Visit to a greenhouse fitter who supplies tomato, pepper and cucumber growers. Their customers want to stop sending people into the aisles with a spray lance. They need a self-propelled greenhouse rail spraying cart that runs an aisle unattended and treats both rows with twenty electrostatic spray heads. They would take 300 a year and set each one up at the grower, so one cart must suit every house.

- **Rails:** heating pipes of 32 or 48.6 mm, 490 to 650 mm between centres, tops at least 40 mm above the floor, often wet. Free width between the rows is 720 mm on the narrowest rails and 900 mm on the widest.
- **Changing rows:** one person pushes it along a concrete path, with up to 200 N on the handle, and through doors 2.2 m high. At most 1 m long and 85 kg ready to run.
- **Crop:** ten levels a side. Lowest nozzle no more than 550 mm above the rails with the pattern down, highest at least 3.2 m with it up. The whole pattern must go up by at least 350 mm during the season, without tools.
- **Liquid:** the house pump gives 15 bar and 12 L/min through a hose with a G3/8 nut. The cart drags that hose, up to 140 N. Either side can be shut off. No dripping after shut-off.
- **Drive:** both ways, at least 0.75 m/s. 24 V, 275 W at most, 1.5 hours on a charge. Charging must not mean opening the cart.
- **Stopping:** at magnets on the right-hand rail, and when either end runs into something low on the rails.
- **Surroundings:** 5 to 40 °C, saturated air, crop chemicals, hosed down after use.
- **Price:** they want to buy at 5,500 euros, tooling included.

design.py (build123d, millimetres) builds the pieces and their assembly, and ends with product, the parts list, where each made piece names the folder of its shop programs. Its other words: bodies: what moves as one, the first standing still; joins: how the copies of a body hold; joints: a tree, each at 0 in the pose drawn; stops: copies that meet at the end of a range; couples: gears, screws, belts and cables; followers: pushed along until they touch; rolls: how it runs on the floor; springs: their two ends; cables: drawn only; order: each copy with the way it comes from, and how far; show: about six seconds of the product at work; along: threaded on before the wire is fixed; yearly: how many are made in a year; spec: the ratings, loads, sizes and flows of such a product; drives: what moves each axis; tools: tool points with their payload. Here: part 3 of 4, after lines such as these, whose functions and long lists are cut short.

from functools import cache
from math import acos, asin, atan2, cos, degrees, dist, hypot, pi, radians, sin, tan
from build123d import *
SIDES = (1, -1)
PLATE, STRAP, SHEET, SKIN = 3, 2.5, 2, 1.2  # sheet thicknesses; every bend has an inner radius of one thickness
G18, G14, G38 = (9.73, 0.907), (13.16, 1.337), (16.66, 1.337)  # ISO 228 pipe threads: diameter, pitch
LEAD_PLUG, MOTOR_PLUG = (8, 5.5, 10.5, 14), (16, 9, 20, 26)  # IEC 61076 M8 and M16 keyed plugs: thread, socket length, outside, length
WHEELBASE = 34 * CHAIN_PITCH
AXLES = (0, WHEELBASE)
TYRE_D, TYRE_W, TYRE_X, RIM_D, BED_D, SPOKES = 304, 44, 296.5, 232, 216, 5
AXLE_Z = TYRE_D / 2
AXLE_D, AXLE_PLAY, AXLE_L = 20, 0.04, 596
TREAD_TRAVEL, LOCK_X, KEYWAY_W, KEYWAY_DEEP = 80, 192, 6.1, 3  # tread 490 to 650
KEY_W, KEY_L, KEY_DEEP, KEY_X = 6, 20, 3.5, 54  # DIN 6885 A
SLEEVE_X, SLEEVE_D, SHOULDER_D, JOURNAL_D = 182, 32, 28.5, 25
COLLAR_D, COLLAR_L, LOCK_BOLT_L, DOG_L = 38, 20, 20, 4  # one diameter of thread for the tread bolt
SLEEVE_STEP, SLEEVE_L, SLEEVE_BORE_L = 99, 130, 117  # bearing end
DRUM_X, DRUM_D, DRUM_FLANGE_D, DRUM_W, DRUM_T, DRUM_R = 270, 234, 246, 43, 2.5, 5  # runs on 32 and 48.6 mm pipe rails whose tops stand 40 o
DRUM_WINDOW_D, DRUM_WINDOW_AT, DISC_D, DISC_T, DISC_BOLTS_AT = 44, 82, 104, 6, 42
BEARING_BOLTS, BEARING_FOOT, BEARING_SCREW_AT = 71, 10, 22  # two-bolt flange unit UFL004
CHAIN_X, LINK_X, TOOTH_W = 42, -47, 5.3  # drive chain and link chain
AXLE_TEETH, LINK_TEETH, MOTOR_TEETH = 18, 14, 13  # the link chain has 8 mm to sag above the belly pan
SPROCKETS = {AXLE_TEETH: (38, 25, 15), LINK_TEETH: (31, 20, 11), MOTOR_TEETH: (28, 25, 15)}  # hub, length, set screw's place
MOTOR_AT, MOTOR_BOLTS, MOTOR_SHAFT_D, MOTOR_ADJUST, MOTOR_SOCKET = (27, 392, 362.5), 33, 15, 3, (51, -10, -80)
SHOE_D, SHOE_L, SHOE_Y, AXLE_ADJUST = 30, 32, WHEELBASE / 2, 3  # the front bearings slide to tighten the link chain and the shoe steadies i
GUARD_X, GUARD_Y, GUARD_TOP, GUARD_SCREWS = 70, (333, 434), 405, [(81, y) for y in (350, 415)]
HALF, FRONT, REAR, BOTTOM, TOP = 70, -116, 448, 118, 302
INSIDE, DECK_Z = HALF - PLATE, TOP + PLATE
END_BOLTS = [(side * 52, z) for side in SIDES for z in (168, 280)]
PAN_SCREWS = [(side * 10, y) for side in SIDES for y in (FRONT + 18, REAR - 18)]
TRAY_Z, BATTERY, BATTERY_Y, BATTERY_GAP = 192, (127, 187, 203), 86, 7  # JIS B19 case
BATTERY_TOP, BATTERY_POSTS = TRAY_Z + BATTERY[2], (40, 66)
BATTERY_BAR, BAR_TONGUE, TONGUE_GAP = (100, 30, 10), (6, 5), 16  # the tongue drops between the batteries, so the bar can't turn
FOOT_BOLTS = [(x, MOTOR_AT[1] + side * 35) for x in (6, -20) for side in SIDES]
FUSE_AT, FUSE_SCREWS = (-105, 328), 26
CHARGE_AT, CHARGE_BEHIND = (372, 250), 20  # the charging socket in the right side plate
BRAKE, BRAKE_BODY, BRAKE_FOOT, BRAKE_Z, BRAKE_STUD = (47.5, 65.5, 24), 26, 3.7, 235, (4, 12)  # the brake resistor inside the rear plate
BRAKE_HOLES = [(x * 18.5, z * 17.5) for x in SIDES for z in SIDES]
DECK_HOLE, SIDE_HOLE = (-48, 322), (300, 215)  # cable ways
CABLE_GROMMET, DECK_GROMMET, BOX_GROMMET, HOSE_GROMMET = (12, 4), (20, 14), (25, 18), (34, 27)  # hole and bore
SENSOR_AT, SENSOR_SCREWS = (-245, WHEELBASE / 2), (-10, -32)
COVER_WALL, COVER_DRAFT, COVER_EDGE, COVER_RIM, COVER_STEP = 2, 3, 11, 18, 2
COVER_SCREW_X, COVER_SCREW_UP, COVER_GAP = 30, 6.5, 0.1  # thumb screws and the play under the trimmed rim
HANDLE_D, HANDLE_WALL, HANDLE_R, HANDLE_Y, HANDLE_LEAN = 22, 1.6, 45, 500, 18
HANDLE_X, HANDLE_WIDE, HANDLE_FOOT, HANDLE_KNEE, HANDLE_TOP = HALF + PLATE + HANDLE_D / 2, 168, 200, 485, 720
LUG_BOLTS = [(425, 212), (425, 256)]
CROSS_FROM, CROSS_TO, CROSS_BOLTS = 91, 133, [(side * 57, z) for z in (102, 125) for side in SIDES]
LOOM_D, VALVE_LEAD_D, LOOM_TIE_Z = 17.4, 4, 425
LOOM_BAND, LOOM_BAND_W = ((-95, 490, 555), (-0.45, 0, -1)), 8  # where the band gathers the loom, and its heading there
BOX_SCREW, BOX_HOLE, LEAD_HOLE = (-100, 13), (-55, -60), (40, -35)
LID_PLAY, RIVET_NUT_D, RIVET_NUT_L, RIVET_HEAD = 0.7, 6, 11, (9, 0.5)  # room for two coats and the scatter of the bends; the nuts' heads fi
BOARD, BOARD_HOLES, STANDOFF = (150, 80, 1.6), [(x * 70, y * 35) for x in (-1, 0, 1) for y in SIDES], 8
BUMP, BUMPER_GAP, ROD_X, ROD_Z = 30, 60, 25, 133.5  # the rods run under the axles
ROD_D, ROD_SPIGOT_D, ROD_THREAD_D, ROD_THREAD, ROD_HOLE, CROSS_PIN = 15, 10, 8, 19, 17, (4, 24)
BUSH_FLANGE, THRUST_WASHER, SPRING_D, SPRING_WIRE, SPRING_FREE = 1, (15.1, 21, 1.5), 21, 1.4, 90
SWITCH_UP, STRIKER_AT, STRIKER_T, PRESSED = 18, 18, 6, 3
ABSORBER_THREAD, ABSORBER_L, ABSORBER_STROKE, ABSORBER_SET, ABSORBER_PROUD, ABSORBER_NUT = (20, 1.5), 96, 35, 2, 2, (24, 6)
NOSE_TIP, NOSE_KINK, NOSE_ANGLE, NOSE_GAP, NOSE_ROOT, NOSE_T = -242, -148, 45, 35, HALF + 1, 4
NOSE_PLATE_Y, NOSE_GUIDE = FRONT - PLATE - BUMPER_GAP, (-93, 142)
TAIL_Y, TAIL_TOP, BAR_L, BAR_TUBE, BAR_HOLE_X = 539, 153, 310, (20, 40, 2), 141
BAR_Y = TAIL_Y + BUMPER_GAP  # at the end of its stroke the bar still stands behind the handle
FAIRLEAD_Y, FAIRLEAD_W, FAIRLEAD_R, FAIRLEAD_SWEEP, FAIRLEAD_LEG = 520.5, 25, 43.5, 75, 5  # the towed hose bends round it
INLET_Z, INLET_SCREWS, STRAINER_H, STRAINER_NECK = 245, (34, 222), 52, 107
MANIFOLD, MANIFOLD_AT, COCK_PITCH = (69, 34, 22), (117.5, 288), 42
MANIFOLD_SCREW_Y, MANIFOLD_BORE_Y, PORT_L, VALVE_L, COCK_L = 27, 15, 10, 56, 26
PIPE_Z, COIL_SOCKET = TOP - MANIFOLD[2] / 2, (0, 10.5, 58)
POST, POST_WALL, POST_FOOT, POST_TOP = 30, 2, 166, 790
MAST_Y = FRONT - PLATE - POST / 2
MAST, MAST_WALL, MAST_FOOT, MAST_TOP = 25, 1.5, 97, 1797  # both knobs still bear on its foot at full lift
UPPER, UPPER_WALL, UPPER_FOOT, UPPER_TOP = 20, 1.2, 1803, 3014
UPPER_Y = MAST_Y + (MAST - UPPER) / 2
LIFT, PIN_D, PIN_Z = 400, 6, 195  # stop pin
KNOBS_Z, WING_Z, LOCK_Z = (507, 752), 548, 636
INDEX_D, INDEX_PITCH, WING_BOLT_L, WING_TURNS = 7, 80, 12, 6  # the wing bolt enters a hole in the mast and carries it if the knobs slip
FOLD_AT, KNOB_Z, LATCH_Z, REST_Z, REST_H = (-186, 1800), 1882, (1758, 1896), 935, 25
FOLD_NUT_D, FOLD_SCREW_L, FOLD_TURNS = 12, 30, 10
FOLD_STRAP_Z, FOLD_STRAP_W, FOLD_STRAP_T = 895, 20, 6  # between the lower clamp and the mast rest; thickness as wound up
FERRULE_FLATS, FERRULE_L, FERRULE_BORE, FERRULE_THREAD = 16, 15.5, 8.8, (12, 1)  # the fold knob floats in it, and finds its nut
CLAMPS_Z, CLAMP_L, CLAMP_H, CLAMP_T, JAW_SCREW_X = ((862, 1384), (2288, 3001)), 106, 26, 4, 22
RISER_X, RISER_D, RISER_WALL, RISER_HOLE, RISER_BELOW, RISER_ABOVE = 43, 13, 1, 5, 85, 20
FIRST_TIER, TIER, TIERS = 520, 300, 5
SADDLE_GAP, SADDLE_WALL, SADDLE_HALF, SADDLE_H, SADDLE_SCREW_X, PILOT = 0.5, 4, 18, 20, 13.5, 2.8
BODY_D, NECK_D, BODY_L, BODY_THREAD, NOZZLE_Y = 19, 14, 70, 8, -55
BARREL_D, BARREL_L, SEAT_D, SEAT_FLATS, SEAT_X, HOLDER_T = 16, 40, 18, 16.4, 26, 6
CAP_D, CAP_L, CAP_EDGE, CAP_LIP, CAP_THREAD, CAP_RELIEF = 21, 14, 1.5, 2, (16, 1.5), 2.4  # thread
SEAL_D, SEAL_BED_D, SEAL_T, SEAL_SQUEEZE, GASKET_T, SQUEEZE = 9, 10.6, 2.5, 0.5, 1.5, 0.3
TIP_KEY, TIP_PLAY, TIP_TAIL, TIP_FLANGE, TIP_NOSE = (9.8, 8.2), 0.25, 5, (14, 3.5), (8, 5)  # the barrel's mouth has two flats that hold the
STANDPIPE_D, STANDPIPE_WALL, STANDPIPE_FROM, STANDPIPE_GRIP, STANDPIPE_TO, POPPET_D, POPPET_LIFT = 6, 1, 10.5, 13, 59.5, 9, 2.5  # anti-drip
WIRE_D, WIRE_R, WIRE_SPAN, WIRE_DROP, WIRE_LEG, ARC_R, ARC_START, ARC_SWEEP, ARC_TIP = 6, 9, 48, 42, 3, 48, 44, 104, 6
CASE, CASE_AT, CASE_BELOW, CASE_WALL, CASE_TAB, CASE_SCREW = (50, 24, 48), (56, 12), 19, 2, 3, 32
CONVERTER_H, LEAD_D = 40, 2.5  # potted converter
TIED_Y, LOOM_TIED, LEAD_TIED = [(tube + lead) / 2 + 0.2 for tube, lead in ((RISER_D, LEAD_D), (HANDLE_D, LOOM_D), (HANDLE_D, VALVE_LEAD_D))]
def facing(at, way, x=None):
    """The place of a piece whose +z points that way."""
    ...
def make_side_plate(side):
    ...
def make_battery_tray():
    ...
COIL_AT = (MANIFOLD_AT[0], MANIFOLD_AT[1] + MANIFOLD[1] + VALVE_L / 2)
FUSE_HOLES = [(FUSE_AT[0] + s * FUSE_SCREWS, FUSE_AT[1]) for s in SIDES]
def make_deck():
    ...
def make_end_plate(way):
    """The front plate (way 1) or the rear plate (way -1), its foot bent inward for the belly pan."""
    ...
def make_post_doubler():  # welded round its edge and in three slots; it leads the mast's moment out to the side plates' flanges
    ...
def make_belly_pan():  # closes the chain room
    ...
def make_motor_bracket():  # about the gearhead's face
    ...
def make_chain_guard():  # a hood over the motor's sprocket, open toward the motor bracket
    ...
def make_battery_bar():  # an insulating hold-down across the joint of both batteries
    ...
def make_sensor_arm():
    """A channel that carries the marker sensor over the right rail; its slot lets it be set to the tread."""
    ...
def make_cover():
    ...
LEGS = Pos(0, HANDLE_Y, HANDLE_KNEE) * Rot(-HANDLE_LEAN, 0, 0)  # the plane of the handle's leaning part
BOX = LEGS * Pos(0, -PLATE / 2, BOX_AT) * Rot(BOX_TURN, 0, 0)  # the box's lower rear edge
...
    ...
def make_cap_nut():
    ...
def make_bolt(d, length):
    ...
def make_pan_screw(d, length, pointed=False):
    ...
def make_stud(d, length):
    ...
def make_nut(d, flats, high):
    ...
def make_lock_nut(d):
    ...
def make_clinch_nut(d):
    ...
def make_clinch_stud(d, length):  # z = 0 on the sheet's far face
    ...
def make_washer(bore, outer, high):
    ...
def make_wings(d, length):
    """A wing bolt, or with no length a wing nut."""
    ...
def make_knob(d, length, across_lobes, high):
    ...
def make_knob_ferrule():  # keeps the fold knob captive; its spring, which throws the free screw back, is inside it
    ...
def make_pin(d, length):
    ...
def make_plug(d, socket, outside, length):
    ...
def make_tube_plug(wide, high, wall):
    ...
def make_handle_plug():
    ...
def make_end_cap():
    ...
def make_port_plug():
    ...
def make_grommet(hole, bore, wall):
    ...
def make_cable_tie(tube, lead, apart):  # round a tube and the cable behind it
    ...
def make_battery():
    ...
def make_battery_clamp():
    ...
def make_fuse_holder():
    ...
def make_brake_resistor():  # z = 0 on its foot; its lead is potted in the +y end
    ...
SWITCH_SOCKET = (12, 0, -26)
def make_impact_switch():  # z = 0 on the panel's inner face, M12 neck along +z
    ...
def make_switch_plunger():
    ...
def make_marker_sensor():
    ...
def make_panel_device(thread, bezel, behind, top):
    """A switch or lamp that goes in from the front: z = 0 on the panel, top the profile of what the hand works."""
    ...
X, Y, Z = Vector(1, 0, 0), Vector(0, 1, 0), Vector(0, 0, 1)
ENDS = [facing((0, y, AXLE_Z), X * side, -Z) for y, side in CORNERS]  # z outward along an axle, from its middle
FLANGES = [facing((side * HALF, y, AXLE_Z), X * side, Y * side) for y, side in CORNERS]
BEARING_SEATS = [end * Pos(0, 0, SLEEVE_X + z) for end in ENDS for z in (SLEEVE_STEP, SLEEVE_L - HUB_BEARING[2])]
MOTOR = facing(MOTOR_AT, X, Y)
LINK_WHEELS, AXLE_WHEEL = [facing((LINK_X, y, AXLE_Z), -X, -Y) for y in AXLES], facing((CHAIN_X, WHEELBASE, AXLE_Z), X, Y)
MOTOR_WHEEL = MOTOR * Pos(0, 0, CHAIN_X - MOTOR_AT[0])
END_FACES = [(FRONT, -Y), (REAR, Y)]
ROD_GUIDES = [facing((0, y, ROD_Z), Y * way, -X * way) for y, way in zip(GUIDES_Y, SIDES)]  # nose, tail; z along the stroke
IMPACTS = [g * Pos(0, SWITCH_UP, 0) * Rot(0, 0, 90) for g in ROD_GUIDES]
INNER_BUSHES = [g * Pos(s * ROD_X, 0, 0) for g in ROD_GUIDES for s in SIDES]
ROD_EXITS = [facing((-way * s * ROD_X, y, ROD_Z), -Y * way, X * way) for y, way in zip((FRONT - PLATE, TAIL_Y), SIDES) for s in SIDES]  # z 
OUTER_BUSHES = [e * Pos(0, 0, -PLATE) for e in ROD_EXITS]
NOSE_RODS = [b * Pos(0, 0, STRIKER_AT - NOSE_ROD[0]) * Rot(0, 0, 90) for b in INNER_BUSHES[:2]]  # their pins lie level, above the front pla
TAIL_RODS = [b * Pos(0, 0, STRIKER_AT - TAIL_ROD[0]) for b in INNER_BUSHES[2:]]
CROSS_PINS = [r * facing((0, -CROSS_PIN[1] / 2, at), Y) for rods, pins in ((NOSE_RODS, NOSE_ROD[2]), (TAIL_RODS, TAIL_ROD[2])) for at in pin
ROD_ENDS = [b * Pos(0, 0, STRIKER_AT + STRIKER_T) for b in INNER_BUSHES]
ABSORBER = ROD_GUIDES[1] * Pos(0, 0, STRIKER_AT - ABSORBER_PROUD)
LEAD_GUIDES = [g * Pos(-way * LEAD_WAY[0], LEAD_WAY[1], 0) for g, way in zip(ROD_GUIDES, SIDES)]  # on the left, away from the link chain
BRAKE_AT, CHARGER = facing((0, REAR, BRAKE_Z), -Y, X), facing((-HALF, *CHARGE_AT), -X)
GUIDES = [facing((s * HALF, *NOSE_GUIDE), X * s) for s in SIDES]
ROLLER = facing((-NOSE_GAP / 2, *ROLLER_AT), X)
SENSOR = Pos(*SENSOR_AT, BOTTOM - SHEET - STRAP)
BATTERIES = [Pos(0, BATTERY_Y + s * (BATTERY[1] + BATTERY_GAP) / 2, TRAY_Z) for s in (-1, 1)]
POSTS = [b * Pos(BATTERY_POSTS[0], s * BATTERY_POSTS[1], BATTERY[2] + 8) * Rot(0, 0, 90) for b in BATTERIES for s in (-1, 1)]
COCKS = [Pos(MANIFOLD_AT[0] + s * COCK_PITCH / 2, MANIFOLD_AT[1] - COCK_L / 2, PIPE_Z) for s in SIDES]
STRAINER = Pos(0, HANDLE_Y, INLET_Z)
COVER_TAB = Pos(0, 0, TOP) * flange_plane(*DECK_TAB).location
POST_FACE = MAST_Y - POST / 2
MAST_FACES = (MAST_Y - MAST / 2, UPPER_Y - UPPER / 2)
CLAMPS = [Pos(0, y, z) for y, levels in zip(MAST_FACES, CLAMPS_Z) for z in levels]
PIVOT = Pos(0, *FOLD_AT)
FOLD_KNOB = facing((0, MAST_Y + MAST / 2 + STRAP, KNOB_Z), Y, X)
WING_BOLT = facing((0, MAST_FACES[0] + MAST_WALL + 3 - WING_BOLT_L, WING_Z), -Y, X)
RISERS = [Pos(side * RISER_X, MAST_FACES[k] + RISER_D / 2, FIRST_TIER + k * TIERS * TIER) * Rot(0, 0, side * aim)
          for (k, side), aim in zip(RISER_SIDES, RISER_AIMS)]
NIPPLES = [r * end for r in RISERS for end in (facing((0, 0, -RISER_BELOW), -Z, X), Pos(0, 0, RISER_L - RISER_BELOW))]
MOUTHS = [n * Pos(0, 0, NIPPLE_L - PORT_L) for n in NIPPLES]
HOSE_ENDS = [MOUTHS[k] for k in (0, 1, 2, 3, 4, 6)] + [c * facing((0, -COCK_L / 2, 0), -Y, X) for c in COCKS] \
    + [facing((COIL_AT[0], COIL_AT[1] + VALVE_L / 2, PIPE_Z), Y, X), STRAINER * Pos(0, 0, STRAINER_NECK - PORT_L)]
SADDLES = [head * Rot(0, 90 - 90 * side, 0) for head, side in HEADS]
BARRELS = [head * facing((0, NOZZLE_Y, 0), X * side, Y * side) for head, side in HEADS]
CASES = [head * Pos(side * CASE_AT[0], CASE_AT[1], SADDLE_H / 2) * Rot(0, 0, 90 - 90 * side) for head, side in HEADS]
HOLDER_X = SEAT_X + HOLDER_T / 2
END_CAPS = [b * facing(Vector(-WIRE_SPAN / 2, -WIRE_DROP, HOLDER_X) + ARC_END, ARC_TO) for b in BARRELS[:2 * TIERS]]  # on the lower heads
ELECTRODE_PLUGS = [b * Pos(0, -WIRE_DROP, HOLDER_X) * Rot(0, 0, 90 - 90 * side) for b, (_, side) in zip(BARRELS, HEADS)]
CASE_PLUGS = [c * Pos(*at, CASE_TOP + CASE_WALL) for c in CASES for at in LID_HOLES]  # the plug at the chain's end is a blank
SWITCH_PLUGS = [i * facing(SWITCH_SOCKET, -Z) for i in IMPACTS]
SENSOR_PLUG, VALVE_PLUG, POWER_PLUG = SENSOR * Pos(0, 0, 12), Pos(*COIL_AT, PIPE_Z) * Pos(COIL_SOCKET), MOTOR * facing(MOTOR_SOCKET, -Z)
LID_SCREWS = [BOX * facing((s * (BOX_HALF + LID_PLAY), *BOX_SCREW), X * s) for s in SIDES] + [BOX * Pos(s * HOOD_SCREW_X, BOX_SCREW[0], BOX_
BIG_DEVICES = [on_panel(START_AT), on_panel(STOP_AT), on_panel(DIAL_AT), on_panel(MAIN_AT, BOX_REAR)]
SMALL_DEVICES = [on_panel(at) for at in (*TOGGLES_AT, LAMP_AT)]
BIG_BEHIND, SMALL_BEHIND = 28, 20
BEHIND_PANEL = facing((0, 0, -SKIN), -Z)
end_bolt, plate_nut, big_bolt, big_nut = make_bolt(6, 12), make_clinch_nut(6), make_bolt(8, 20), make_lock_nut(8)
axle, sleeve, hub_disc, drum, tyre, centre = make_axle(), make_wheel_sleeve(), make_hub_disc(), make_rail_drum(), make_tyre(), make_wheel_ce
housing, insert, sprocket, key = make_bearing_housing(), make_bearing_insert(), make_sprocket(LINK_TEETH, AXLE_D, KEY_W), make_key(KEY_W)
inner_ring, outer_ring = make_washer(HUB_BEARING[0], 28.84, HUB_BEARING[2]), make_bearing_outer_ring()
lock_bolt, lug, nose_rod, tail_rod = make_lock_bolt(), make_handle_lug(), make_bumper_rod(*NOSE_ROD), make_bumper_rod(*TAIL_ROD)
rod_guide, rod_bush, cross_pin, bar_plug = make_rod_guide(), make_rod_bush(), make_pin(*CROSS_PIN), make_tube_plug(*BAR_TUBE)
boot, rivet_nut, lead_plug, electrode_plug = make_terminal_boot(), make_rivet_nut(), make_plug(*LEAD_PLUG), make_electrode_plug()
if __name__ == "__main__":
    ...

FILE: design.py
    spring, stud, guide_bush, switch, plunger = make_bumper_spring(), make_clinch_stud(*BRAKE_STUD), make_guide_bush(), make_impact_switch(), make_switch_plunger()
    battery, battery_clamp, cock, lever, hose_end = make_battery(), make_battery_clamp(), make_cock_body(), make_cock_lever(), make_hose_end()
    lower_cheek, upper_cheek, clamp_plate, jaw = make_lower_cheek(), make_upper_cheek(), make_clamp_plate(), make_clamp_jaw()
    lower_spacer, upper_spacer, handle_plug, end_cap = make_lower_spacer(), make_upper_spacer(), make_handle_plug(), make_end_cap()
    riser, nipple, cap_nut, star_knob, thumb_screw = make_riser(), make_riser_nipple(), make_cap_nut(), make_knob(8, 25, 32, 15), make_knob(4, 8, 18, 10)
    nozzle_body, seal, strap, nozzle_cap, tip = make_nozzle_body(), make_saddle_seal(), make_saddle_strap(), make_nozzle_cap(), make_fan_tip()
    standpipe, drip_cap, poppet, tip_gasket = make_standpipe(), make_drip_cap(), make_drip_poppet(), make_tip_gasket()
    insulator, electrode, tip_screen = make_insulator(), make_electrode(), make_tip_screen()
    case, case_lid, converter, head_screw, tie = make_converter_case(), make_case_lid(), make_converter(), make_pan_screw(3.5, 13, True), make_cable_tie(RISER_D, LEAD_D, TIED_Y)
    small_grommet, thin_nut = make_grommet(*CABLE_GROMMET, PLATE), make_nut(12, 18, 6)
    toggle = make_panel_device(12, 16, SMALL_BEHIND, [(4, 3), (4, 7), (1.5, 8), (2.2, 24, 2), (0, 24)])

    assembly = Compound(children=[
        Pos(INSIDE, 0, 0) * make_side_plate(1),  # Left side plate-1
        Pos(-INSIDE, 0, 0) * make_side_plate(-1),  # Right side plate-1
        Pos(0, BATTERY_Y, TRAY_Z - PLATE) * make_battery_tray(),  # Battery tray-1
        Pos(0, 0, TOP) * make_deck(),  # Deck-1
        Pos(0, FRONT, 0) * make_end_plate(1),  # Front plate-1
        Pos(0, FRONT, 0) * make_post_doubler(),  # Post doubler-1
        Pos(0, REAR, 0) * make_end_plate(-1),  # Rear plate-1
        *[facing(Vector(x, y, z) - out * PLATE, -out) * plate_nut for y, out in END_FACES for x, z in END_BOLTS],  # Frame nut
        *[facing((*at, TOP), -Z) * plate_nut for at in FOOT_BOLTS],  # Frame nut
        *[g * facing((0, 0, -PLATE), -Z) * plate_nut for g in GUIDES],  # Frame nut
        facing((0, BATTERY_Y, TRAY_Z - PLATE), -Z) * plate_nut,  # Frame nut-15
        *[facing((*at, TOP), -Z) * make_clinch_nut(4) for at in FUSE_HOLES + GUARD_SCREWS],  # Deck nut
        *[COVER_TAB * Pos(s * COVER_SCREW_X, COVER_SCREW_UP, PLATE) * make_clinch_nut(4) for s in SIDES],  # Deck nut
        *[Pos(*at, BOTTOM + PLATE) * make_clinch_nut(5) for at in sorted(PAN_SCREWS, key=lambda at: at[1])],  # End nut
        *[facing((s * INLET_SCREWS[0], REAR, INLET_SCREWS[1]), -Y) * make_clinch_nut(5) for s in SIDES],  # End nut
        *[facing(Vector(x, y, z) + out * PLATE, out) * end_bolt for y, out in END_FACES for x, z in END_BOLTS],  # End bolt
        Pos(0, 0, BOTTOM - SHEET) * make_belly_pan(),  # Belly pan-1
        *[facing((*at, BOTTOM - SHEET), -Z) * make_pan_screw(5, 8) for at in PAN_SCREWS],  # Pan screw
        *[Pos(x, SENSOR_AT[1], BOTTOM) * make_clinch_nut(5) for x in SENSOR_SCREWS],  # Pan nut
        Pos(0, SENSOR_AT[1], BOTTOM - SHEET - STRAP) * make_sensor_arm(),  # Sensor arm-1
        *[facing((x, SENSOR_AT[1], BOTTOM - SHEET - STRAP), -Z) * make_bolt(5, 10) for x in SENSOR_SCREWS],  # Arm bolt
        SENSOR * make_marker_sensor(),  # Marker sensor-1
        *[SENSOR * place * thin_nut for place in (Pos(0, 0, STRAP), Rot(180, 0, 0))],  # Sensor nut
        *[g * small_grommet for g in (facing((-HALF, *SIDE_HOLE), X), *LEAD_GUIDES)],  # Grommet
        Pos(*DECK_HOLE, TOP) * make_grommet(*DECK_GROMMET, PLATE),  # Deck grommet-1
        Pos(0, HANDLE_Y, TAIL_TOP) * make_grommet(*HOSE_GROMMET, PLATE),  # Hose grommet-1

        *[Pos(0, y, AXLE_Z) * axle for y in AXLES],  # Axle
        *[f * housing for f in FLANGES],  # Bearing housing
        *[f * insert for f in FLANGES],  # Bearing insert
        *[f * facing((0, (AXLE_D - AXLE_PLAY) / 2 + 6, BEARING_SCREW_AT), Y) * make_stud(5, 6) for f in FLANGES],  # Bearing set screw
        *[f * Pos(s * BEARING_BOLTS / 2, 0, BEARING_FOOT) * make_bolt(8, 25) for f in FLANGES for s in SIDES],  # Bearing bolt
        *[f * facing((s * BEARING_BOLTS / 2, 0, -PLATE), -Z) * big_nut for f in FLANGES for s in SIDES],  # Bearing nut
        *[w * sprocket for w in LINK_WHEELS],  # Link sprocket
        AXLE_WHEEL * make_sprocket(AXLE_TEETH, AXLE_D, KEY_W),  # Axle sprocket-1
        MOTOR_WHEEL * make_sprocket(MOTOR_TEETH, MOTOR_SHAFT_D, 5),  # Motor sprocket-1
        *[Pos(x, y, AXLE_Z + AXLE_D / 2 - KEY_DEEP) * key for x, y in ((-KEY_X, 0), (-KEY_X, WHEELBASE), (KEY_X, WHEELBASE))],  # Axle key
        *[w * facing(((AXLE_D - AXLE_PLAY) / 2 + 6, 0, SPROCKETS[LINK_TEETH][2]), X) * make_stud(5, 6) for w in LINK_WHEELS],  # Link set screw
        AXLE_WHEEL * facing(((AXLE_D - AXLE_PLAY) / 2 + 8, 0, SPROCKETS[AXLE_TEETH][2]), X) * make_stud(5, 8),  # Sprocket set screw-1
        MOTOR_WHEEL * facing((MOTOR_SHAFT_D / 2 + 6, 0, SPROCKETS[MOTOR_TEETH][2]), X) * make_stud(5, 6),  # Motor set screw-1
        MOTOR * facing((0, MOTOR_SHAFT_D / 2 - 3, MOTOR_KEY_AT), Y, Z) * make_key(5),  # Motor key-1
        Pos(*MOTOR_AT) * make_motor_bracket(),  # Motor bracket-1
        *[Pos(*at, DECK_Z + PLATE) * end_bolt for at in FOOT_BOLTS],  # Foot bolt
        MOTOR * make_gearmotor(),  # Gearmotor-1
        MOTOR * make_motor_shaft(),  # Gearmotor shaft-1
        POWER_PLUG * make_plug(*MOTOR_PLUG),  # Motor plug-1
        *[MOTOR * Pos(x * MOTOR_BOLTS, y * MOTOR_BOLTS, PLATE) * end_bolt for x in SIDES for y in SIDES],  # Motor bolt
        Pos(LINK_X, 0, AXLE_Z) * make_chain((0, 0), LINK_TEETH, (WHEELBASE, 0), LINK_TEETH),  # Link chain-1
        Pos(CHAIN_X, WHEELBASE, AXLE_Z) * make_chain((0, 0), AXLE_TEETH, (MOTOR_AT[1] - WHEELBASE, MOTOR_AT[2] - AXLE_Z), MOTOR_TEETH),  # Drive chain-1
        facing((-INSIDE, SHOE_Y, SHOE_Z), X) * make_chain_shoe(),  # Chain shoe-1

        facing((-HALF, SHOE_Y, SHOE_Z), -X) * make_bolt(8, 50),  # Shoe bolt-1
        facing((SHOE_L - INSIDE, SHOE_Y, SHOE_Z), X) * big_nut,  # Shoe nut-1
        Pos(GUARD_X, 0, 0) * make_chain_guard(),  # Chain guard-1
        *[Pos(*at, DECK_Z + SKIN) * make_pan_screw(4, 8) for at in GUARD_SCREWS],  # Guard screw

        *[e * Pos(0, 0, SLEEVE_X) * sleeve for e in ENDS],  # Wheel sleeve
        *[e * facing((KEYWAY_DEEP - AXLE_D / 2 - LOCK_BOLT_L, 0, LOCK_X), -X) * lock_bolt for e in ENDS],  # Tread bolt
        *[e * facing((-COLLAR_D / 2, 0, LOCK_X), -X) * make_nut(8, 13, 4) for e in ENDS],  # Tread nut
        *[e * Pos(0, 0, DRUM_X - DRUM_T - DISC_T) * hub_disc for e in ENDS],  # Hub disc
        *[e * facing((0, 0, DRUM_X), -Z, X) * drum for e in ENDS],  # Rail drum
        *[e * Pos(*at, DRUM_X) * make_bolt(6, 10) for e in ENDS for at in DISC_BOLTS],  # Drum bolt
        *[seat * inner_ring for seat in BEARING_SEATS],  # Hub inner ring
        *[seat * outer_ring for seat in BEARING_SEATS],  # Hub outer ring
        *[e * Pos(0, 0, TYRE_X) * Rot(0, 0, 50 + 25 * k) * centre for k, e in enumerate(ENDS)],  # Wheel centre
        *[e * Pos(0, 0, TYRE_X) * tyre for e in ENDS],  # Tyre
        *[e * Pos(0, 0, SLEEVE_X + SLEEVE_L) * make_washer(8.4, 28, STRAP) for e in ENDS],  # Hub washer
        *[e * Pos(0, 0, SLEEVE_X + SLEEVE_L + STRAP) * make_bolt(8, 12) for e in ENDS],  # Hub bolt

        Pos(NOSE_ROOT, 0, 0) * make_nose_arm(1),  # Left nose arm-1
        Pos(-NOSE_ROOT, 0, 0) * make_nose_arm(-1),  # Right nose arm-1
        Pos(0, NOSE_PLATE_Y, 0) * make_nose_plate(),  # Nose plate-1
        *[r * nose_rod for r in NOSE_RODS],  # Nose rod
        *[g * guide_bush for g in GUIDES],  # Guide bush
        *[g * Pos(0, 0, 4) * make_washer(6.4, 18, 1.6) for g in GUIDES],  # Guide washer
        *[g * Pos(0, 0, 5.6) * make_bolt(6, 16) for g in GUIDES],  # Guide bolt
        ROLLER * make_roller_bush(),  # Roller bush-1
        ROLLER * Pos(0, 0, 0.5) * make_nose_roller(),  # Nose roller-1
        ROLLER * Pos(0, 0, NOSE_GAP + STRAP) * make_bolt(6, 50),  # Roller bolt-1
        ROLLER * facing((0, 0, -STRAP), -Z) * make_lock_nut(6),  # Roller nut-1
        Pos(0, REAR + PLATE, TAIL_TOP) * make_tail_bracket(),  # Tail bracket-1
        Pos(0, FAIRLEAD_Y, TAIL_TOP) * make_hose_fairlead(),  # Hose fairlead-1
        Pos(0, BAR_Y, ROD_Z) * make_tail_bar(),  # Tail bar-1
        *[facing((s * BAR_L / 2, BAR_Y + BAR_TUBE[0] / 2, ROD_Z), X * s, Y) * bar_plug for s in SIDES],  # Bar plug
        *[r * tail_rod for r in TAIL_RODS],  # Tail rod
        *[g * rod_guide for g in ROD_GUIDES],  # Rod guide
        *[b * rod_bush for b in OUTER_BUSHES + INNER_BUSHES],  # Rod bush
        *[e * spring for e in ROD_EXITS],  # Bumper spring
        *[b * facing((0, 0, -BUSH_FLANGE), -Z) * make_washer(*THRUST_WASHER) for b in OUTER_BUSHES],  # Thrust washer
        *[p * cross_pin for p in CROSS_PINS],  # Cross pin
        ROD_GUIDES[0] * Pos(0, 0, STRIKER_AT) * make_striker(),  # Nose striker-1
        ROD_GUIDES[1] * Pos(0, 0, STRIKER_AT) * make_striker(tapped=True),  # Tail striker-1
        ABSORBER * make_shock_absorber(),  # Shock absorber-1
        ABSORBER * Pos(0, 0, -ABSORBER_SET) * make_absorber_plunger(),  # Absorber plunger-1
        ABSORBER * Pos(0, 0, ABSORBER_PROUD + STRIKER_T) * Rot(0, 0, 90) * make_nut(ABSORBER_THREAD[0], *ABSORBER_NUT),  # Absorber nut-1
        *[r * make_washer(8.4, 16, 1.6) for r in ROD_ENDS],  # Stop washer
        *[r * Pos(0, 0, 1.6) * make_lock_nut(ROD_THREAD_D) for r in ROD_ENDS],  # Stop nut
        *[i * switch for i in IMPACTS],  # Impact switch
        *[i * Pos(0, 0, -PRESSED) * plunger for i in IMPACTS],  # Switch plunger
        *[i * Pos(0, 0, PLATE) * thin_nut for i in IMPACTS],  # Switch nut

        *[b * battery for b in BATTERIES],  # Battery
        *[p * battery_clamp for p in POSTS],  # Battery clamp
        *[p * boot for p in POSTS],  # Terminal boot
        Pos(0, BATTERY_Y, BATTERY_TOP + 20) * make_stud(6, 230),  # Battery rod-1
        Pos(0, BATTERY_Y, BATTERY_TOP) * make_battery_bar(),  # Battery bar-1
        Pos(0, BATTERY_Y, BATTERY_TOP + BATTERY_BAR[2]) * make_wings(6, 0),  # Battery wing nut-1
        Pos(*FUSE_AT, DECK_Z) * make_fuse_holder(),  # Fuse holder-1
        *[Pos(*at, DECK_Z + 4) * make_pan_screw(4, 10) for at in FUSE_HOLES],  # Fuse screw
        CHARGER * make_panel_device(MOTOR_PLUG[0], 22, CHARGE_BEHIND, [(8, 3), (8, 3 + MOTOR_PLUG[1]), (0, 3 + MOTOR_PLUG[1])]),  # Charging socket-1
        CHARGER * facing((0, 0, -PLATE), -Z) * make_nut(MOTOR_PLUG[0], 20, 4),  # Socket nut-1
        CHARGER * Pos(0, 0, 3) * make_plug(*MOTOR_PLUG[:3], 14),  # Socket cap-1
        BRAKE_AT * make_brake_resistor(),  # Brake resistor-1
        *[BRAKE_AT * Pos(*at, -PLATE) * stud for at in BRAKE_HOLES],  # Brake stud
        *[BRAKE_AT * Pos(*at, BRAKE_FOOT) * Rot(0, 0, 90) * make_lock_nut(BRAKE_STUD[0]) for at in BRAKE_HOLES],  # Brake nut
        Pos(0, 0, DECK_Z + COVER_GAP) * make_cover(),  # Cover-1
        *[COVER_TAB * facing((s * COVER_SCREW_X, COVER_SCREW_UP, -COVER_WALL), -Z) * thumb_screw for s in SIDES],  # Cover screw

        Pos(*MANIFOLD_AT, PIPE_Z) * make_manifold(),  # Manifold-1
        *[Pos(MANIFOLD_AT[0] + s * COCK_PITCH / 2, MANIFOLD_AT[1] + MANIFOLD_SCREW_Y, DECK_Z) * make_pan_screw(5, 16) for s in SIDES],  # Manifold screw
        facing((MANIFOLD_AT[0] + MANIFOLD[0] / 2, MANIFOLD_AT[1] + MANIFOLD_BORE_Y, PIPE_Z), X, Y) * make_port_plug(),  # Port plug-1
        Pos(*COIL_AT, PIPE_Z) * make_valve(),  # Solenoid valve-1
        *[c * cock for c in COCKS],  # Cock
        *[c * lever for c in COCKS],  # Cock lever
        Pos(0, REAR + PLATE, 0) * make_inlet_bracket(),  # Inlet bracket-1
        *[facing((s * INLET_SCREWS[0], REAR + 2 * PLATE, INLET_SCREWS[1]), Y) * make_bolt(5, 10) for s in SIDES],  # Inlet bolt
        STRAINER * make_strainer(),  # Strainer-1
        STRAINER * facing((0, 0, -PLATE), -Z) * make_nut(G38[0], 22, 6),  # Strainer nut-1
        *[e * hose_end for e in HOSE_ENDS],  # Hose end

        Pos(0, HANDLE_Y, HANDLE_KNEE) * make_handle(),  # Handle-1
        *[Pos(x, 0, 0) * lug for x in (HALF, -HALF - PLATE)],  # Handle lug
        *[facing((s * HANDLE_X, HANDLE_Y, HANDLE_FOOT), -Z) * handle_plug for s in SIDES],  # Handle plug
        LEGS * make_cross_plate(),  # Cross plate-1
        *[facing((s * (HALF + PLATE), *at), X * s) * big_bolt for s in SIDES for at in LUG_BOLTS],  # Handle bolt
        *[facing((s * INSIDE, *at), -X * s) * big_nut for s in SIDES for at in LUG_BOLTS],  # Handle nut
        BOX * make_box_shell(),  # Box shell-1
        BOX * make_box_panel(),  # Box panel-1
        BOX * make_box_lid(),  # Box lid-1
        BOX * make_lid_gasket(),  # Lid gasket-1
        *[LEGS * facing((x, PLATE / 2, z), Y) * make_bolt(6, 10) for x, z in CROSS_BOLTS],  # Box bolt
        *[LEGS * facing((x, -PLATE / 2 - SKIN, z), -Y) * plate_nut for x, z in CROSS_BOLTS],  # Box nut
        *[s * Pos(0, 0, -LID_PLAY) * rivet_nut for s in LID_SCREWS],  # Lid nut
        *[s * Pos(0, 0, SKIN) * make_pan_screw(4, 10) for s in LID_SCREWS],  # Lid screw
        BOX * Pos(*BOX_HOLE) * make_grommet(*BOX_GROMMET, SKIN),  # Box grommet-1
        BOX * Pos(*LEAD_HOLE) * make_grommet(*CABLE_GROMMET, SKIN),  # Lead grommet-1
        Pos(-HANDLE_X, HANDLE_Y, LOOM_TIE_Z) * Rot(0, 0, 90) * make_cable_tie(HANDLE_D, LOOM_D, LOOM_TIED),  # Loom tie-1
        facing((HANDLE_X, HANDLE_Y, LOOM_TIE_Z), -Z, Y) * make_cable_tie(HANDLE_D, VALVE_LEAD_D, LEAD_TIED),  # Lead tie-1
        facing(*LOOM_BAND) * Pos(0, 0, -LOOM_BAND_W / 2) * make_washer(LOOM_D, LOOM_D + 2, LOOM_BAND_W),  # Loom band-1
        BOARD_AT * make_control_board(),  # Control board-1
        *[BOARD_AT * Pos(*at, -STANDOFF) * make_washer(3, 6, STANDOFF) for at in BOARD_HOLES],  # Standoff
        *[BOARD_AT * Pos(*at, BOARD[2]) * make_pan_screw(3, 6) for at in BOARD_HOLES],  # Board screw
        BIG_DEVICES[0] * make_panel_device(22, 29, BIG_BEHIND, [(14.5, 9), (11, 9), (11, 15, 2), (0, 15)]),  # Start button-1
        BIG_DEVICES[1] * make_panel_device(22, 29, BIG_BEHIND, [(8, 3), (8, 10), (15, 10), (15, 17, 4), (0, 19)]),  # Stop button-1
        BIG_DEVICES[2] * make_panel_device(22, 29, BIG_BEHIND, [(13, 3), (12, 18, 2), (0, 18)]),  # Speed dial-1
        BIG_DEVICES[3] * make_panel_device(22, 29, BIG_BEHIND, [(10, 3), (10, 7, 2), (0, 8)]),  # Main switch-1
        *[d * toggle for d in SMALL_DEVICES[:3]],  # Toggle switch
        SMALL_DEVICES[3] * make_panel_device(12, 16, SMALL_BEHIND, [(5, 3), (5, 8, 3), (0, 8)]),  # Battery lamp-1
        *[d * BEHIND_PANEL * make_nut(22, 26, 4) for d in BIG_DEVICES],  # Button nut
        *[d * BEHIND_PANEL * thin_nut for d in SMALL_DEVICES],  # Toggle nut

        Pos(0, MAST_Y, POST_FOOT) * make_post(),  # Post-1
        *[facing((0, POST_FACE, z), -Y) * make_nut(8, 14, 6.5) for z in KNOBS_Z],  # Knob nut
        *[facing((0, POST_FACE, z), -Y) * make_nut(6, 11, 5) for z in (WING_Z, LOCK_Z)],  # Post nut
        *[facing((0, MAST_FACES[0] - 25, z), -Y) * star_knob for z in KNOBS_Z],  # Star knob
        WING_BOLT * Rot(0, 0, 20) * make_wings(6, WING_BOLT_L),  # Wing bolt-1
        facing((0, MAST_FACES[0] - WING_BOLT_L, LOCK_Z), -Y, X) * make_wings(6, WING_BOLT_L),  # Wing bolt-2
        Pos(0, MAST_Y, MAST_FOOT) * make_lower_mast(),  # Lower mast-1
        facing((MAST / 2, MAST_Y, PIN_Z), -X) * make_pin(PIN_D, 30),  # Stop pin-1
        Pos(MAST / 2, MAST_Y, REST_Z) * make_mast_rest(),  # Mast rest-1
        *[PIVOT * Pos(x, 0, 0) * lower_cheek for x in (MAST / 2, -MAST / 2 - SHEET)],  # Lower cheek
        Pos(0, MAST_Y + MAST / 2 + STRAP, KNOB_Z) * make_latch_plate(),  # Latch plate-1
        PIVOT * facing((-MAST / 2, 0, 0), X) * make_fold_bush(),  # Fold bush-1
        PIVOT * facing((MAST / 2 + SHEET, 0, 0), X) * make_bolt(6, 40),  # Fold bolt-1
        PIVOT * facing((-MAST / 2 - SHEET, 0, 0), -X) * make_lock_nut(6),  # Pivot nut-1
        Pos(0, UPPER_Y, UPPER_FOOT) * make_upper_mast(),  # Upper mast-1
        *[PIVOT * Pos(x, 0, 0) * upper_cheek for x in (UPPER / 2, -UPPER / 2 - SHEET)],  # Upper cheek
        FOLD_KNOB * Pos(0, 0, -STRAP - UPPER) * make_fold_nut(),  # Fold nut-1
        FOLD_KNOB * make_knob_ferrule(),  # Knob ferrule-1
        FOLD_KNOB * Pos(0, 0, FERRULE_L) * make_knob(8, FOLD_SCREW_L, 40, 18),  # Fold knob-1
        Pos(0, MAST_Y, MAST_TOP) * make_tube_plug(MAST, MAST, MAST_WALL),  # Lower plug-1
        Pos(0, MAST_Y, FOLD_STRAP_Z) * make_fold_strap(),  # Fold strap-1
        Pos(0, UPPER_Y, UPPER_TOP) * make_tube_plug(UPPER, UPPER, UPPER_WALL),  # Upper plug-1
        *[c * clamp_plate for c in CLAMPS],  # Clamp plate
        *[c * facing((0, -CLAMP_T, 0), -Y) * make_bolt(5, 40) for c in CLAMPS[:2]],  # Lower clamp bolt
        *[c * facing((0, -CLAMP_T, 0), -Y) * make_bolt(5, 35) for c in CLAMPS[2:]],  # Upper clamp bolt
        *[c * facing((0, MAST_WALL, 0), Y) * lower_spacer for c in CLAMPS[:2]],  # Lower spacer
        *[c * facing((0, UPPER_WALL, 0), Y) * upper_spacer for c in CLAMPS[2:]],  # Upper spacer
        *[c * facing((0, size, 0), Y) * make_lock_nut(5) for c, size in zip(CLAMPS, (MAST, MAST, UPPER, UPPER))],  # Clamp nut
        *[c * Rot(0, turn, 0) * jaw for c in CLAMPS for turn in (0, 180)],  # Clamp jaw
        *[c * facing((s * JAW_SCREW_X, -CLAMP_T, 0), -Y) * make_bolt(5, 16) for c in CLAMPS for s in SIDES],  # Jaw bolt
        *[r * riser for r in RISERS],  # Riser
        *[n * nipple for n in NIPPLES],  # Riser nipple
        *[MOUTHS[k] * cap_nut for k in (5, 7)],  # Riser cap

        *[s * nozzle_body for s in SADDLES],  # Nozzle body
        *[s * seal for s in SADDLES],  # Saddle seal
        *[s * strap for s in SADDLES],  # Saddle strap
        *[s * facing((x * SADDLE_SCREW_X, SADDLE_GAP + SADDLE_WALL, 0), Y) * head_screw for s in SADDLES for x in SIDES],  # Saddle screw
        *[s * facing((0, -STANDPIPE_FROM, 0), -Y) * standpipe for s in SADDLES],  # Standpipe
        *[s * facing((0, -BODY_L, 0), -Y) * drip_cap for s in SADDLES],  # Drip cap
        *[s * facing((0, -STANDPIPE_TO, 0), -Y) * poppet for s in SADDLES],  # Drip poppet
        *[b * Pos(0, -WIRE_DROP, HOLDER_X) * insulator for b in BARRELS],  # Insulator
        *[b * Pos(0, -WIRE_DROP, HOLDER_X) * electrode for b in BARRELS],  # Electrode
        *[e * end_cap for e in END_CAPS],  # End cap
        *[p * electrode_plug for p in ELECTRODE_PLUGS],  # Electrode plug
        *[b * Pos(0, 0, BARREL_L - SQUEEZE) * tip_gasket for b in BARRELS],  # Tip gasket
        *[b * Pos(0, 0, TIP_X) * tip for b in BARRELS],  # Fan tip
        *[b * Pos(0, 0, TIP_X - TIP_TAIL) * tip_screen for b in BARRELS],  # Tip screen
        *[b * Pos(0, 0, CAP_X) * nozzle_cap for b in BARRELS],  # Nozzle cap
        *[c * case for c in CASES],  # Converter case
        *[c * Pos(0, 0, CASE_FLOOR) * converter for c in CASES],  # Converter
        *[c * Pos(0, 0, CASE_TOP) * case_lid for c in CASES],  # Case lid
        *[c * Pos(-CASE_SCREW, 0, CASE_TAB) * head_screw for c in CASES],  # Case screw
        *[p * lead_plug for p in CASE_PLUGS + SWITCH_PLUGS + [SENSOR_PLUG, VALVE_PLUG]],  # Lead plug
        *[r * Pos(0, 0, (k + 0.5) * TIER) * tie for r in RISERS for k in range(TIERS - 1)],  # Cable tie
    ])


# ---------------------------------------------------------------- the product

def copies(name, *numbers):
    """Copies of a piece by number; a range counts from 1."""
    return [f"{name}-{n}" for group in numbers for n in ([k + 1 for k in group] if isinstance(group, range) else [group])]


def ones(*names):
    return [f"{name}-1" for name in names]


def spot(place, *point):
    return [round(v, 2) for v in (place * Pos(*point or (0, 0, 0))).position]


def aim(place, way=Z):
    return [round(v, 4) for v in (place * Pos(way)).position - place.position]


def made(folder, material, finish, **more):
    return {"folder": folder, "material": material, "finish": finish, **more}


def bought(name, material, finish, grams, *threads, **more):
    return {"bought": name, "material": material, "finish": finish, "grams": grams, **({"threads": list(threads)} if threads else {}), **more}


def thread(male, size, start, end):
    start, end = [(0, 0, p) if isinstance(p, (int, float)) else p for p in (start, end)]
    return {"male": male, "d": size[0], "pitch": size[1], "from": list(start), "to": list(end)}


STEEL, STAINLESS, ACETAL = "mild steel S235", "stainless steel 304", "acetal (POM)"
BLUE, BLACK, PLATED = "#2f3166 paint", "#2b2d2d plastic", "zinc steel"
M5, M6, M8 = (5, 0.8), (6, 1), (8, 1.25)
GLASS_PP = "PP-GF30"
# Steel screws that have no lock nut and are not set by hand go in with threadlocker; pipe threads without a seal go in with sealant.
STANDARD = {
    "CLINCH M6": ["Frame nut", "Box nut"], "CLINCH M5": ["Pan nut", "End nut"], "CLINCH M4": ["Deck nut"], "STUD M4x12": ["Brake stud"],
    "ISO4017 M5x10": ["Arm bolt", "Inlet bolt"], "ISO4017 M5x16": ["Jaw bolt"], "ISO4017 M5x35": ["Upper clamp bolt"], "ISO4017 M5x40": ["Lower clamp bolt"],
    "ISO4017 M6x10": ["Drum bolt", "Box bolt"], "ISO4017 M6x12": ["End bolt", "Foot bolt", "Motor bolt"], "ISO4017 M6x16": ["Guide bolt"],
    "ISO4017 M6x40": ["Fold bolt"], "ISO4017 M6x50": ["Roller bolt"], "ISO4017 M8x12": ["Hub bolt"], "ISO4017 M8x20": ["Handle bolt"],
    "ISO4017 M8x25": ["Bearing bolt"], "ISO4017 M8x50": ["Shoe bolt"], "ISO4026 M5x6": ["Bearing set screw", "Motor set screw", "Link set screw"], "ISO4026 M5x8": ["Sprocket set screw"],
    "ISO7045 M3x6": ["Board screw"], "ISO7045 M4x8": ["Guard screw"], "ISO7045 M4x10": ["Fuse screw", "Lid screw"],
    "ISO7045 M5x8": ["Pan screw"], "ISO7045 M5x16": ["Manifold screw"], "ISO7089 M8": ["Stop washer"], "ISO4035 M8": ["Tread nut"],
    "ISO10511 M4": ["Brake nut"], "ISO7040 M5": ["Clamp nut"], "ISO7040 M6": ["Roller nut", "Pivot nut"], "ISO7040 M8": ["Bearing nut", "Shoe nut", "Handle nut", "Stop nut"],
    "ISO4035 M12x1": ["Sensor nut", "Switch nut", "Toggle nut"], "DIN315 M6": ["Battery wing nut"], "ROD M6x230": ["Battery rod"],
    "ISO2338 6x30": ["Stop pin"], "ISO2338 4x24": ["Cross pin"], "TAPPING 3.5x13": ["Saddle screw", "Case screw"], "BEARING 6805": ["Hub inner ring", "Hub outer ring"]}
GEARMOTOR = "geared DC motor, permanent magnet, 24 V 200 W, 3000 rpm, 30:1"
WHEEL, FLANGE_UNIT = "12 inch puncture-proof cart wheel", "sealed flange bearing unit UFL004"
LIMIT, COCK = "sealed plunger limit switch 24 V 1 A, with a 2k2 end-of-line resistor", "mini ball valve G1/4 40 bar"
SHOCK = "self-compensating hydraulic shock absorber M20x1.5, 35 mm stroke, 40 J, spring return"
CHECK, CAPTIVE = "anti-drip check valve G1/4 with seal, opens at 0.7 bar", "spring-loaded captive knob screw M8x30 with screw-in ferrule M12x1"
BIG_NECK, SMALL_NECK = thread(True, (22, 1), 0, -10), thread(True, (12, 1), 0, -10)


def chain_wheel(teeth, bore, grams):
    hub, _, at = SPROCKETS[teeth]
    return bought(f"sprocket 06B-1, {teeth} teeth, bore {bore} with keyway", "steel C45", "blackened steel", grams, thread(False, M5, (hub / 2, 0, at), (bore / 2, 0, at)))


def socket_thread(at, way, plug=LEAD_PLUG):
    return thread(True, (plug[0], 1), Vector(at) + way * plug[1], at)


def keyed_plug(name, plug, grams):
    return bought(name, "PA6", "black plastic", grams, thread(False, (plug[0], 1), 0, plug[1] + 0.8))


PIECES = {
    "Left side plate": made("left_side_plate", STEEL, BLUE), "Right side plate": made("right_side_plate", STEEL, BLUE),
    "Battery tray": made("battery_tray", STEEL, BLUE), "Deck": made("deck", STEEL, BLUE),
    "Front plate": made("front_plate", STEEL, BLUE), "Post doubler": made("post_doubler", STEEL, BLUE), "Rear plate": made("rear_plate", STEEL, BLUE),
    "Belly pan": made("belly_pan", STEEL, BLUE), "Motor bracket": made("motor_bracket", STEEL, PLATED),
    "Battery bar": made("battery_bar", ACETAL, "white plastic"), "Sensor arm": made("sensor_arm", STAINLESS, "stainless steel"),
    "Chain guard": made("chain_guard", "steel DC01", PLATED),
    "Cover": made("cover", "ABS", "#e6e3d6 plastic"), "Post": made("post", STEEL, BLUE),
    "Handle": made("handle", STEEL, BLUE), "Handle lug": made("handle_lug", STEEL, BLUE), "Cross plate": made("cross_plate", STEEL, BLUE),
    "Box shell": made("box_shell", "steel DC01", BLUE), "Box panel": made("box_panel", "steel DC01", BLUE), "Box lid": made("box_lid", "steel DC01", "#4a4d8a paint"),
    "Control board": made("control_board", "FR4", "green plastic"),
    "Axle": made("axle", STAINLESS, "stainless steel"), "Wheel sleeve": made("wheel_sleeve", STAINLESS, "stainless steel"),
    "Hub disc": made("hub_disc", STAINLESS, "stainless steel"), "Rail drum": made("rail_drum", "steel DC01", PLATED),
    "Chain shoe": made("chain_shoe", ACETAL, "white plastic"),
    "Left nose arm": made("left_nose_arm", STAINLESS, "stainless steel"), "Right nose arm": made("right_nose_arm", STAINLESS, "stainless steel"),
    "Nose plate": made("nose_plate", STAINLESS, "stainless steel"), "Nose roller": made("nose_roller", ACETAL, "#55555a plastic"),
    "Nose rod": made("nose_rod", STAINLESS, "stainless steel", threads=[thread(True, M8, NOSE_ROD[0] + ROD_THREAD, NOSE_ROD[0] + 2)]),
    "Tail rod": made("tail_rod", STAINLESS, "stainless steel", threads=[thread(True, M8, TAIL_ROD[0] + ROD_THREAD, TAIL_ROD[0] + 2)]),
    "Rod guide": made("rod_guide", STEEL, BLUE), "Hose fairlead": made("hose_fairlead", STEEL, BLUE),
    "Tail striker": made("tail_striker", STAINLESS, "stainless steel", threads=[thread(False, ABSORBER_THREAD, 0, STRIKER_T)]),
    "Nose striker": made("nose_striker", STAINLESS, "stainless steel"), "Bumper spring": made("bumper_spring", STAINLESS, "stainless steel"),
    "Guide bush": made("guide_bush", "brass C360", "brass"), "Roller bush": made("roller_bush", "brass C360", "brass"), "Fold bush": made("fold_bush", "brass C360", "brass"),
    "Lower spacer": made("lower_spacer", STAINLESS, "stainless steel"), "Upper spacer": made("upper_spacer", STAINLESS, "stainless steel"),
    "Tail bracket": made("tail_bracket", STEEL, BLUE), "Tail bar": made("tail_bar", STEEL, BLUE),
    "Manifold": made("manifold", "brass C360", "brass"), "Inlet bracket": made("inlet_bracket", STAINLESS, "stainless steel"),
    "Lower mast": made("lower_mast", STAINLESS, "stainless steel"), "Upper mast": made("upper_mast", STAINLESS, "stainless steel"),
    "Lower cheek": made("lower_cheek", STAINLESS, "stainless steel"), "Upper cheek": made("upper_cheek", STAINLESS, "stainless steel"),
    "Latch plate": made("latch_plate", STAINLESS, "stainless steel"), "Mast rest": made("mast_rest", STAINLESS, "stainless steel"),
    "Fold nut": made("fold_nut", STAINLESS, "stainless steel", threads=[thread(False, M8, UPPER, 0)]),
    "Clamp plate": made("clamp_plate", STAINLESS, "stainless steel"), "Clamp jaw": made("clamp_jaw", "aluminium 6063-T6", "aluminium"),

    "Riser": made("riser", STAINLESS, "stainless steel"),
    "Riser nipple": made("riser_nipple", STAINLESS, "stainless steel", threads=[thread(True, G14, NIPPLE_L, NIPPLE_L - PORT_L)]),
    "Nozzle body": made("nozzle_body", GLASS_PP, BLACK, threads=[thread(False, G14, CHECK_PORT[1], (0, CHECK_PORT[3] - BODY_L, 0)),
                                                                 thread(True, CAP_THREAD, (BARREL_L, NOZZLE_Y, 0), (THREAD_X, NOZZLE_Y, 0))]),
    "Standpipe": made("standpipe", STAINLESS, "stainless steel"),
    "Saddle strap": made("saddle_strap", GLASS_PP, BLACK), "Insulator": made("insulator", GLASS_PP, BLACK),
    "Nozzle cap": made("nozzle_cap", ACETAL, BLACK, threads=[thread(False, CAP_THREAD, 0, CAP_TAPPED)]),
    "Electrode": made("electrode", STAINLESS, "#3a3c3c paint"),
    "Converter case": made("converter_case", "ABS V0", "#c8202a plastic"), "Case lid": made("case_lid", "ABS V0", "#55595a plastic"),

    **{name: {"bought": size} for size, names in STANDARD.items() for name in names},
    "Gearmotor": bought(GEARMOTOR, "steel", "#77797c paint", 3600, socket_thread(MOTOR_SOCKET, -Z, MOTOR_PLUG),
                        *[thread(False, M6, (x * MOTOR_BOLTS, y * MOTOR_BOLTS, 0), (x * MOTOR_BOLTS, y * MOTOR_BOLTS, -12)) for x in SIDES for y in SIDES]),
    "Gearmotor shaft": bought(GEARMOTOR, "steel", "steel", 90),
    "Bearing housing": bought(FLANGE_UNIT, "zinc", "zinc", 110),
    "Bearing insert": bought(FLANGE_UNIT, "stainless steel 420", "stainless steel", 70, thread(False, M5, (0, 16, BEARING_SCREW_AT), (0, AXLE_D / 2, BEARING_SCREW_AT))),
    "Axle sprocket": chain_wheel(AXLE_TEETH, AXLE_D, 200), "Link sprocket": chain_wheel(LINK_TEETH, AXLE_D, 90), "Motor sprocket": chain_wheel(MOTOR_TEETH, MOTOR_SHAFT_D, 100),
    "Link chain": bought("roller chain 06B-1, 82 links", "steel", "blackened steel", 320), "Drive chain": bought("roller chain 06B-1, 62 links", "steel", "blackened steel", 245),
    "Axle key": bought("parallel key DIN 6885 A 6x6x20", "steel C45", "steel", 5), "Motor key": bought("parallel key DIN 6885 A 5x5x20", "steel C45", "steel", 4),
    "Tread bolt": bought("dog-point hexagon set screw DIN 561 M8x20", STAINLESS, "stainless steel", 11, thread(True, M8, 0, DOG_L - LOCK_BOLT_L)),
    "Wheel centre": bought(WHEEL, "PP", "#1e93c4 plastic", 310), "Tyre": bought(WHEEL, "rubber", "#4a4843 rubber", 750),
    "Hub washer": bought("washer DIN 440 8.4x28x2.5", STAINLESS, "stainless steel", 11), "Guide washer": bought("washer ISO 7093 6.4x18x1.6", STAINLESS, "stainless steel", 3),
    "Battery": bought("lead-acid battery 12 V 28 Ah, JIS B19", "PP", "black plastic", 8700),
    "Battery clamp": bought("battery terminal clamp for small JIS posts", "brass", "brass", 35),
    "Terminal boot": bought("battery terminal boot for small JIS posts", "rubber EPDM", "black rubber", 8),
    "Shock absorber": bought(SHOCK, STAINLESS, "stainless steel", 185, thread(True, ABSORBER_THREAD, 0, ABSORBER_L)), "Absorber plunger": bought(SHOCK, STAINLESS, "chrome", 25),
    "Absorber nut": bought("thin lock nut M20x1.5", STAINLESS, "stainless steel", 9, thread(False, ABSORBER_THREAD, 0, ABSORBER_NUT[1])),
    "Rod bush": bought("slit clip bush 15 x 17 for 3 mm sheet", ACETAL, "white plastic", 0.5, flexible=True),
    "Thrust washer": bought("support washer DIN 988 15x21x1.5", STAINLESS, "stainless steel", 2),
    "Brake resistor": bought("aluminium-housed wirewound resistor 2.7 ohm 100 W with a potted lead, IP65", "aluminium", "aluminium", 115),
    "Charging socket": bought("keyed panel socket M16 with shrouded contacts, 2 pins, 24 V 20 A, IP67", "PA6", "black plastic", 15,
                              thread(True, (MOTOR_PLUG[0], 1), 0, -10), socket_thread((0, 0, 3), Z, MOTOR_PLUG)),
    "Socket nut": bought("panel nut M16x1", "brass", "chrome", 4, thread(False, (MOTOR_PLUG[0], 1), 0, 4)), "Socket cap": keyed_plug("screw cap M16 with seal", MOTOR_PLUG, 3),
    "Fuse holder": bought("sealed fuse holder with 20 A 32 V blade fuse", "PA6", "black plastic", 30),
    "Marker sensor": bought("potted magnetic reed sensor M12, 24 V", "PA6", "black plastic", 30, thread(True, (12, 1), 12, -58), socket_thread((0, 0, 12), Z)),
    "Impact switch": bought(LIMIT, "PBT-GF30", "black plastic", 40, thread(True, (12, 1), 0, 13), socket_thread(SWITCH_SOCKET, -Z)),
    "Switch plunger": bought(LIMIT, STAINLESS, "stainless steel", 8),
    "Start button": bought("push button 22 mm, 1 NO, 24 V 3 A, IP65", "PA6", "#2aa583 plastic", 30, BIG_NECK),
    "Stop button": bought("latching stop button 22 mm, 1 NC, 24 V 5 A, IP65", "PA6", "black plastic", 35, BIG_NECK),
    "Speed dial": bought("potentiometer 10k with knob, 22 mm, IP65", "PA6", "black plastic", 35, BIG_NECK),
    "Main switch": bought("main switch 22 mm, 24 V 30 A, IP65", "PA6", "black plastic", 30, BIG_NECK),
    "Toggle switch": bought("sealed toggle switch 12 mm, 24 V 3 A", "brass", "chrome", 18, SMALL_NECK),
    "Battery lamp": bought("LED indicator 12 mm, 5 V", "PC", "#d8a020 plastic", 6, SMALL_NECK),
    "Button nut": bought("panel nut M22x1", "PA6", "black plastic", 2, thread(False, (22, 1), 0, 4)),
    "Lead plug": keyed_plug("keyed cable plug M8, 3 pins, 24 V 3 A, IP67", LEAD_PLUG, 2), "Motor plug": keyed_plug("keyed power plug M16, 2 pins, 24 V 20 A, IP67", MOTOR_PLUG, 20),
    "Electrode plug": bought("angled high-voltage plug with boot, 3 mm pin, 10 kV", "silicone", "#8d9090 rubber", 2),
    "Lid nut": bought("closed-end rivet nut M4 with thin head", STAINLESS, "stainless steel", 2, thread(False, (4, 0.7), RIVET_HEAD[1], 1 - RIVET_NUT_L)),
    "Lid gasket": bought("self-adhesive closed-cell EPDM foam tape 7 x 4", "foam", "black rubber", 2),
    "Cable tie": bought("cable tie 3.6 x 100", "PA6", "black plastic", 0.4), **{name: bought("cable tie 3.6 x 150", "PA6", "black plastic", 0.6) for name in ("Loom tie", "Lead tie")},
    "Loom band": bought("hook-and-loop cable band 8 x 100", "PA6", "#2aa583 plastic", 0.5),
    "Fold strap": bought("hook-and-loop strap 20 x 400", "PA6", "black plastic", 10),
    **{name: bought(f"slit grommet {hole} x {bore}", "rubber EPDM", "black rubber", round(hole / 10)) for name, (hole, bore) in
       (("Grommet", CABLE_GROMMET), ("Lead grommet", CABLE_GROMMET), ("Deck grommet", DECK_GROMMET), ("Box grommet", BOX_GROMMET), ("Hose grommet", HOSE_GROMMET))},
    "Cover screw": bought("thumb screw M4x8", "PA6", "black plastic", 4, thread(True, (4, 0.7), 0, -8)),
    "Star knob": bought("star knob screw 32 mm M8x25", "PA6", "#d9662a plastic", 20, thread(True, M8, 0, -25)),
    "Fold knob": bought(CAPTIVE, "PA6", "black plastic", 30, thread(True, M8, -14, -FOLD_SCREW_L)), "Knob ferrule": bought(CAPTIVE, STAINLESS, "stainless steel", 20, thread(True, FERRULE_THREAD, 0, -STRAP)),
    "Wing bolt": bought("wing bolt DIN 316 M6x12", STAINLESS, "stainless steel", 9, thread(True, M6, 0, -WING_BOLT_L)),
    "Knob nut": bought("weld nut DIN 929 M8", STEEL, BLUE, 6, thread(False, M8, 0, 6.5)), "Post nut": bought("weld nut DIN 929 M6", STEEL, BLUE, 3, thread(False, M6, 0, 5)),
    "Standoff": bought("tapped weld standoff M3x8", STEEL, PLATED, 1.3, thread(False, (3, 0.5), STANDOFF, 0)),
    "Lower plug": bought("square tube plug 25 x 25", "LDPE", "grey plastic", 3), "Upper plug": bought("square tube plug 20 x 20", "LDPE", "white plastic", 2),
    "Bar plug": bought("rectangular tube plug 40 x 20", "LDPE", "black plastic", 3),
    "Handle plug": bought("round tube plug 22", "LDPE", "black plastic", 2), "End cap": bought("vinyl end cap 6 x 10", "PVC", "#e8702a plastic", 0.4),
    "Solenoid valve": bought("solenoid valve G1/4, normally closed, 24 V 10 W, 25 bar", "brass", "brass", 380, socket_thread(COIL_SOCKET, Z),
                             *[thread(True, G14, (0, s * VALVE_L / 2, 0), (0, s * (VALVE_L / 2 + PORT_L), 0)) for s in SIDES]),
    "Cock": bought(COCK, "brass", "brass", 60, *[thread(True, G14, (0, s * COCK_L / 2, 0), (0, s * (COCK_L / 2 + PORT_L), 0)) for s in SIDES]),
    "Cock lever": bought(COCK, "brass", "#c8202a paint", 12),
    "Port plug": bought("hexagon plug G1/8 with seal", "brass", "brass", 10, thread(True, G18, 0, -5)),
    "Strainer": bought("line strainer G3/8 to G1/4, 100 mesh, 40 bar", "brass", "chrome", 350, thread(True, G38, 0, -36), thread(True, G14, STRAINER_NECK, STRAINER_NECK - PORT_L)),
    "Strainer nut": bought("back nut G3/8", "brass", "brass", 10, thread(False, G38, 0, 6)),
    "Hose end": bought("swivel hose end G1/4 with seal and crimped ferrule", "brass", "#b5a26a paint", 40, thread(False, G14, 0, PORT_L)),
    "Riser cap": bought("cap nut G1/4 with seal", "brass", "chrome", 20, thread(False, G14, 0, PORT_L)),
    "Saddle seal": bought("sealing washer 9 x 4.8 x 2.5", "rubber FKM", "#1f7a62 rubber", 0.3),
    "Tip gasket": bought("sealing washer 14 x 9.6 x 1.5", "rubber FKM", "black rubber", 0.2),
    "Fan tip": bought("flanged flat-fan spray tip with two flats and ceramic orifice, 0.5 L/min at 15 bar", ACETAL, "#55595a plastic", 1.5),
    "Tip screen": bought("push-in tip strainer 6 x 16, 150 mesh stainless gauze", "PP", "#3f8a3a plastic", 0.3),
    "Drip cap": bought(CHECK, "PP", BLACK, 5, thread(True, G14, 0, -BODY_THREAD)), "Drip poppet": bought(CHECK, "rubber FKM", "black rubber", 0.8),
    "Converter": bought("potted high-voltage converter 24 V 0.5 W, 4.5 or 7.5 kV by a range input, limited to 50 uA", "epoxy", "#3c4040 plastic", 55,
                        *[socket_thread((*at, CASE[2]), Z) for at in LID_HOLES]),
}

# Bodies
WHEELS = ["front left", "front right", "rear left", "rear right"]
RISER_NAMES = ["lower left riser", "lower right riser", "upper left riser", "upper right riser"]
HEAD_PIECES = ["Nozzle body", "Saddle seal", "Saddle strap", "Standpipe", "Drip cap", "Insulator", "Electrode", "Electrode plug", "Tip gasket", "Fan tip", "Tip screen", "Nozzle cap",
               "Converter case", "Converter", "Case lid", "Case screw"]
ROD_PIECES = ["Cross pin", "Thrust washer", "Stop washer", "Stop nut"]
RISER_FITTINGS = [copies("Hose end", 1, 2), copies("Hose end", 3, 4), ["Hose end-5", "Riser cap-1"], ["Hose end-6", "Riser cap-2"]]


def share(k, count):
    """The k-th run of so many copies."""
    return range(k * count, (k + 1) * count)


def each(k, count, *names):
    return [copy for name in names for copy in copies(name, share(k, count))]
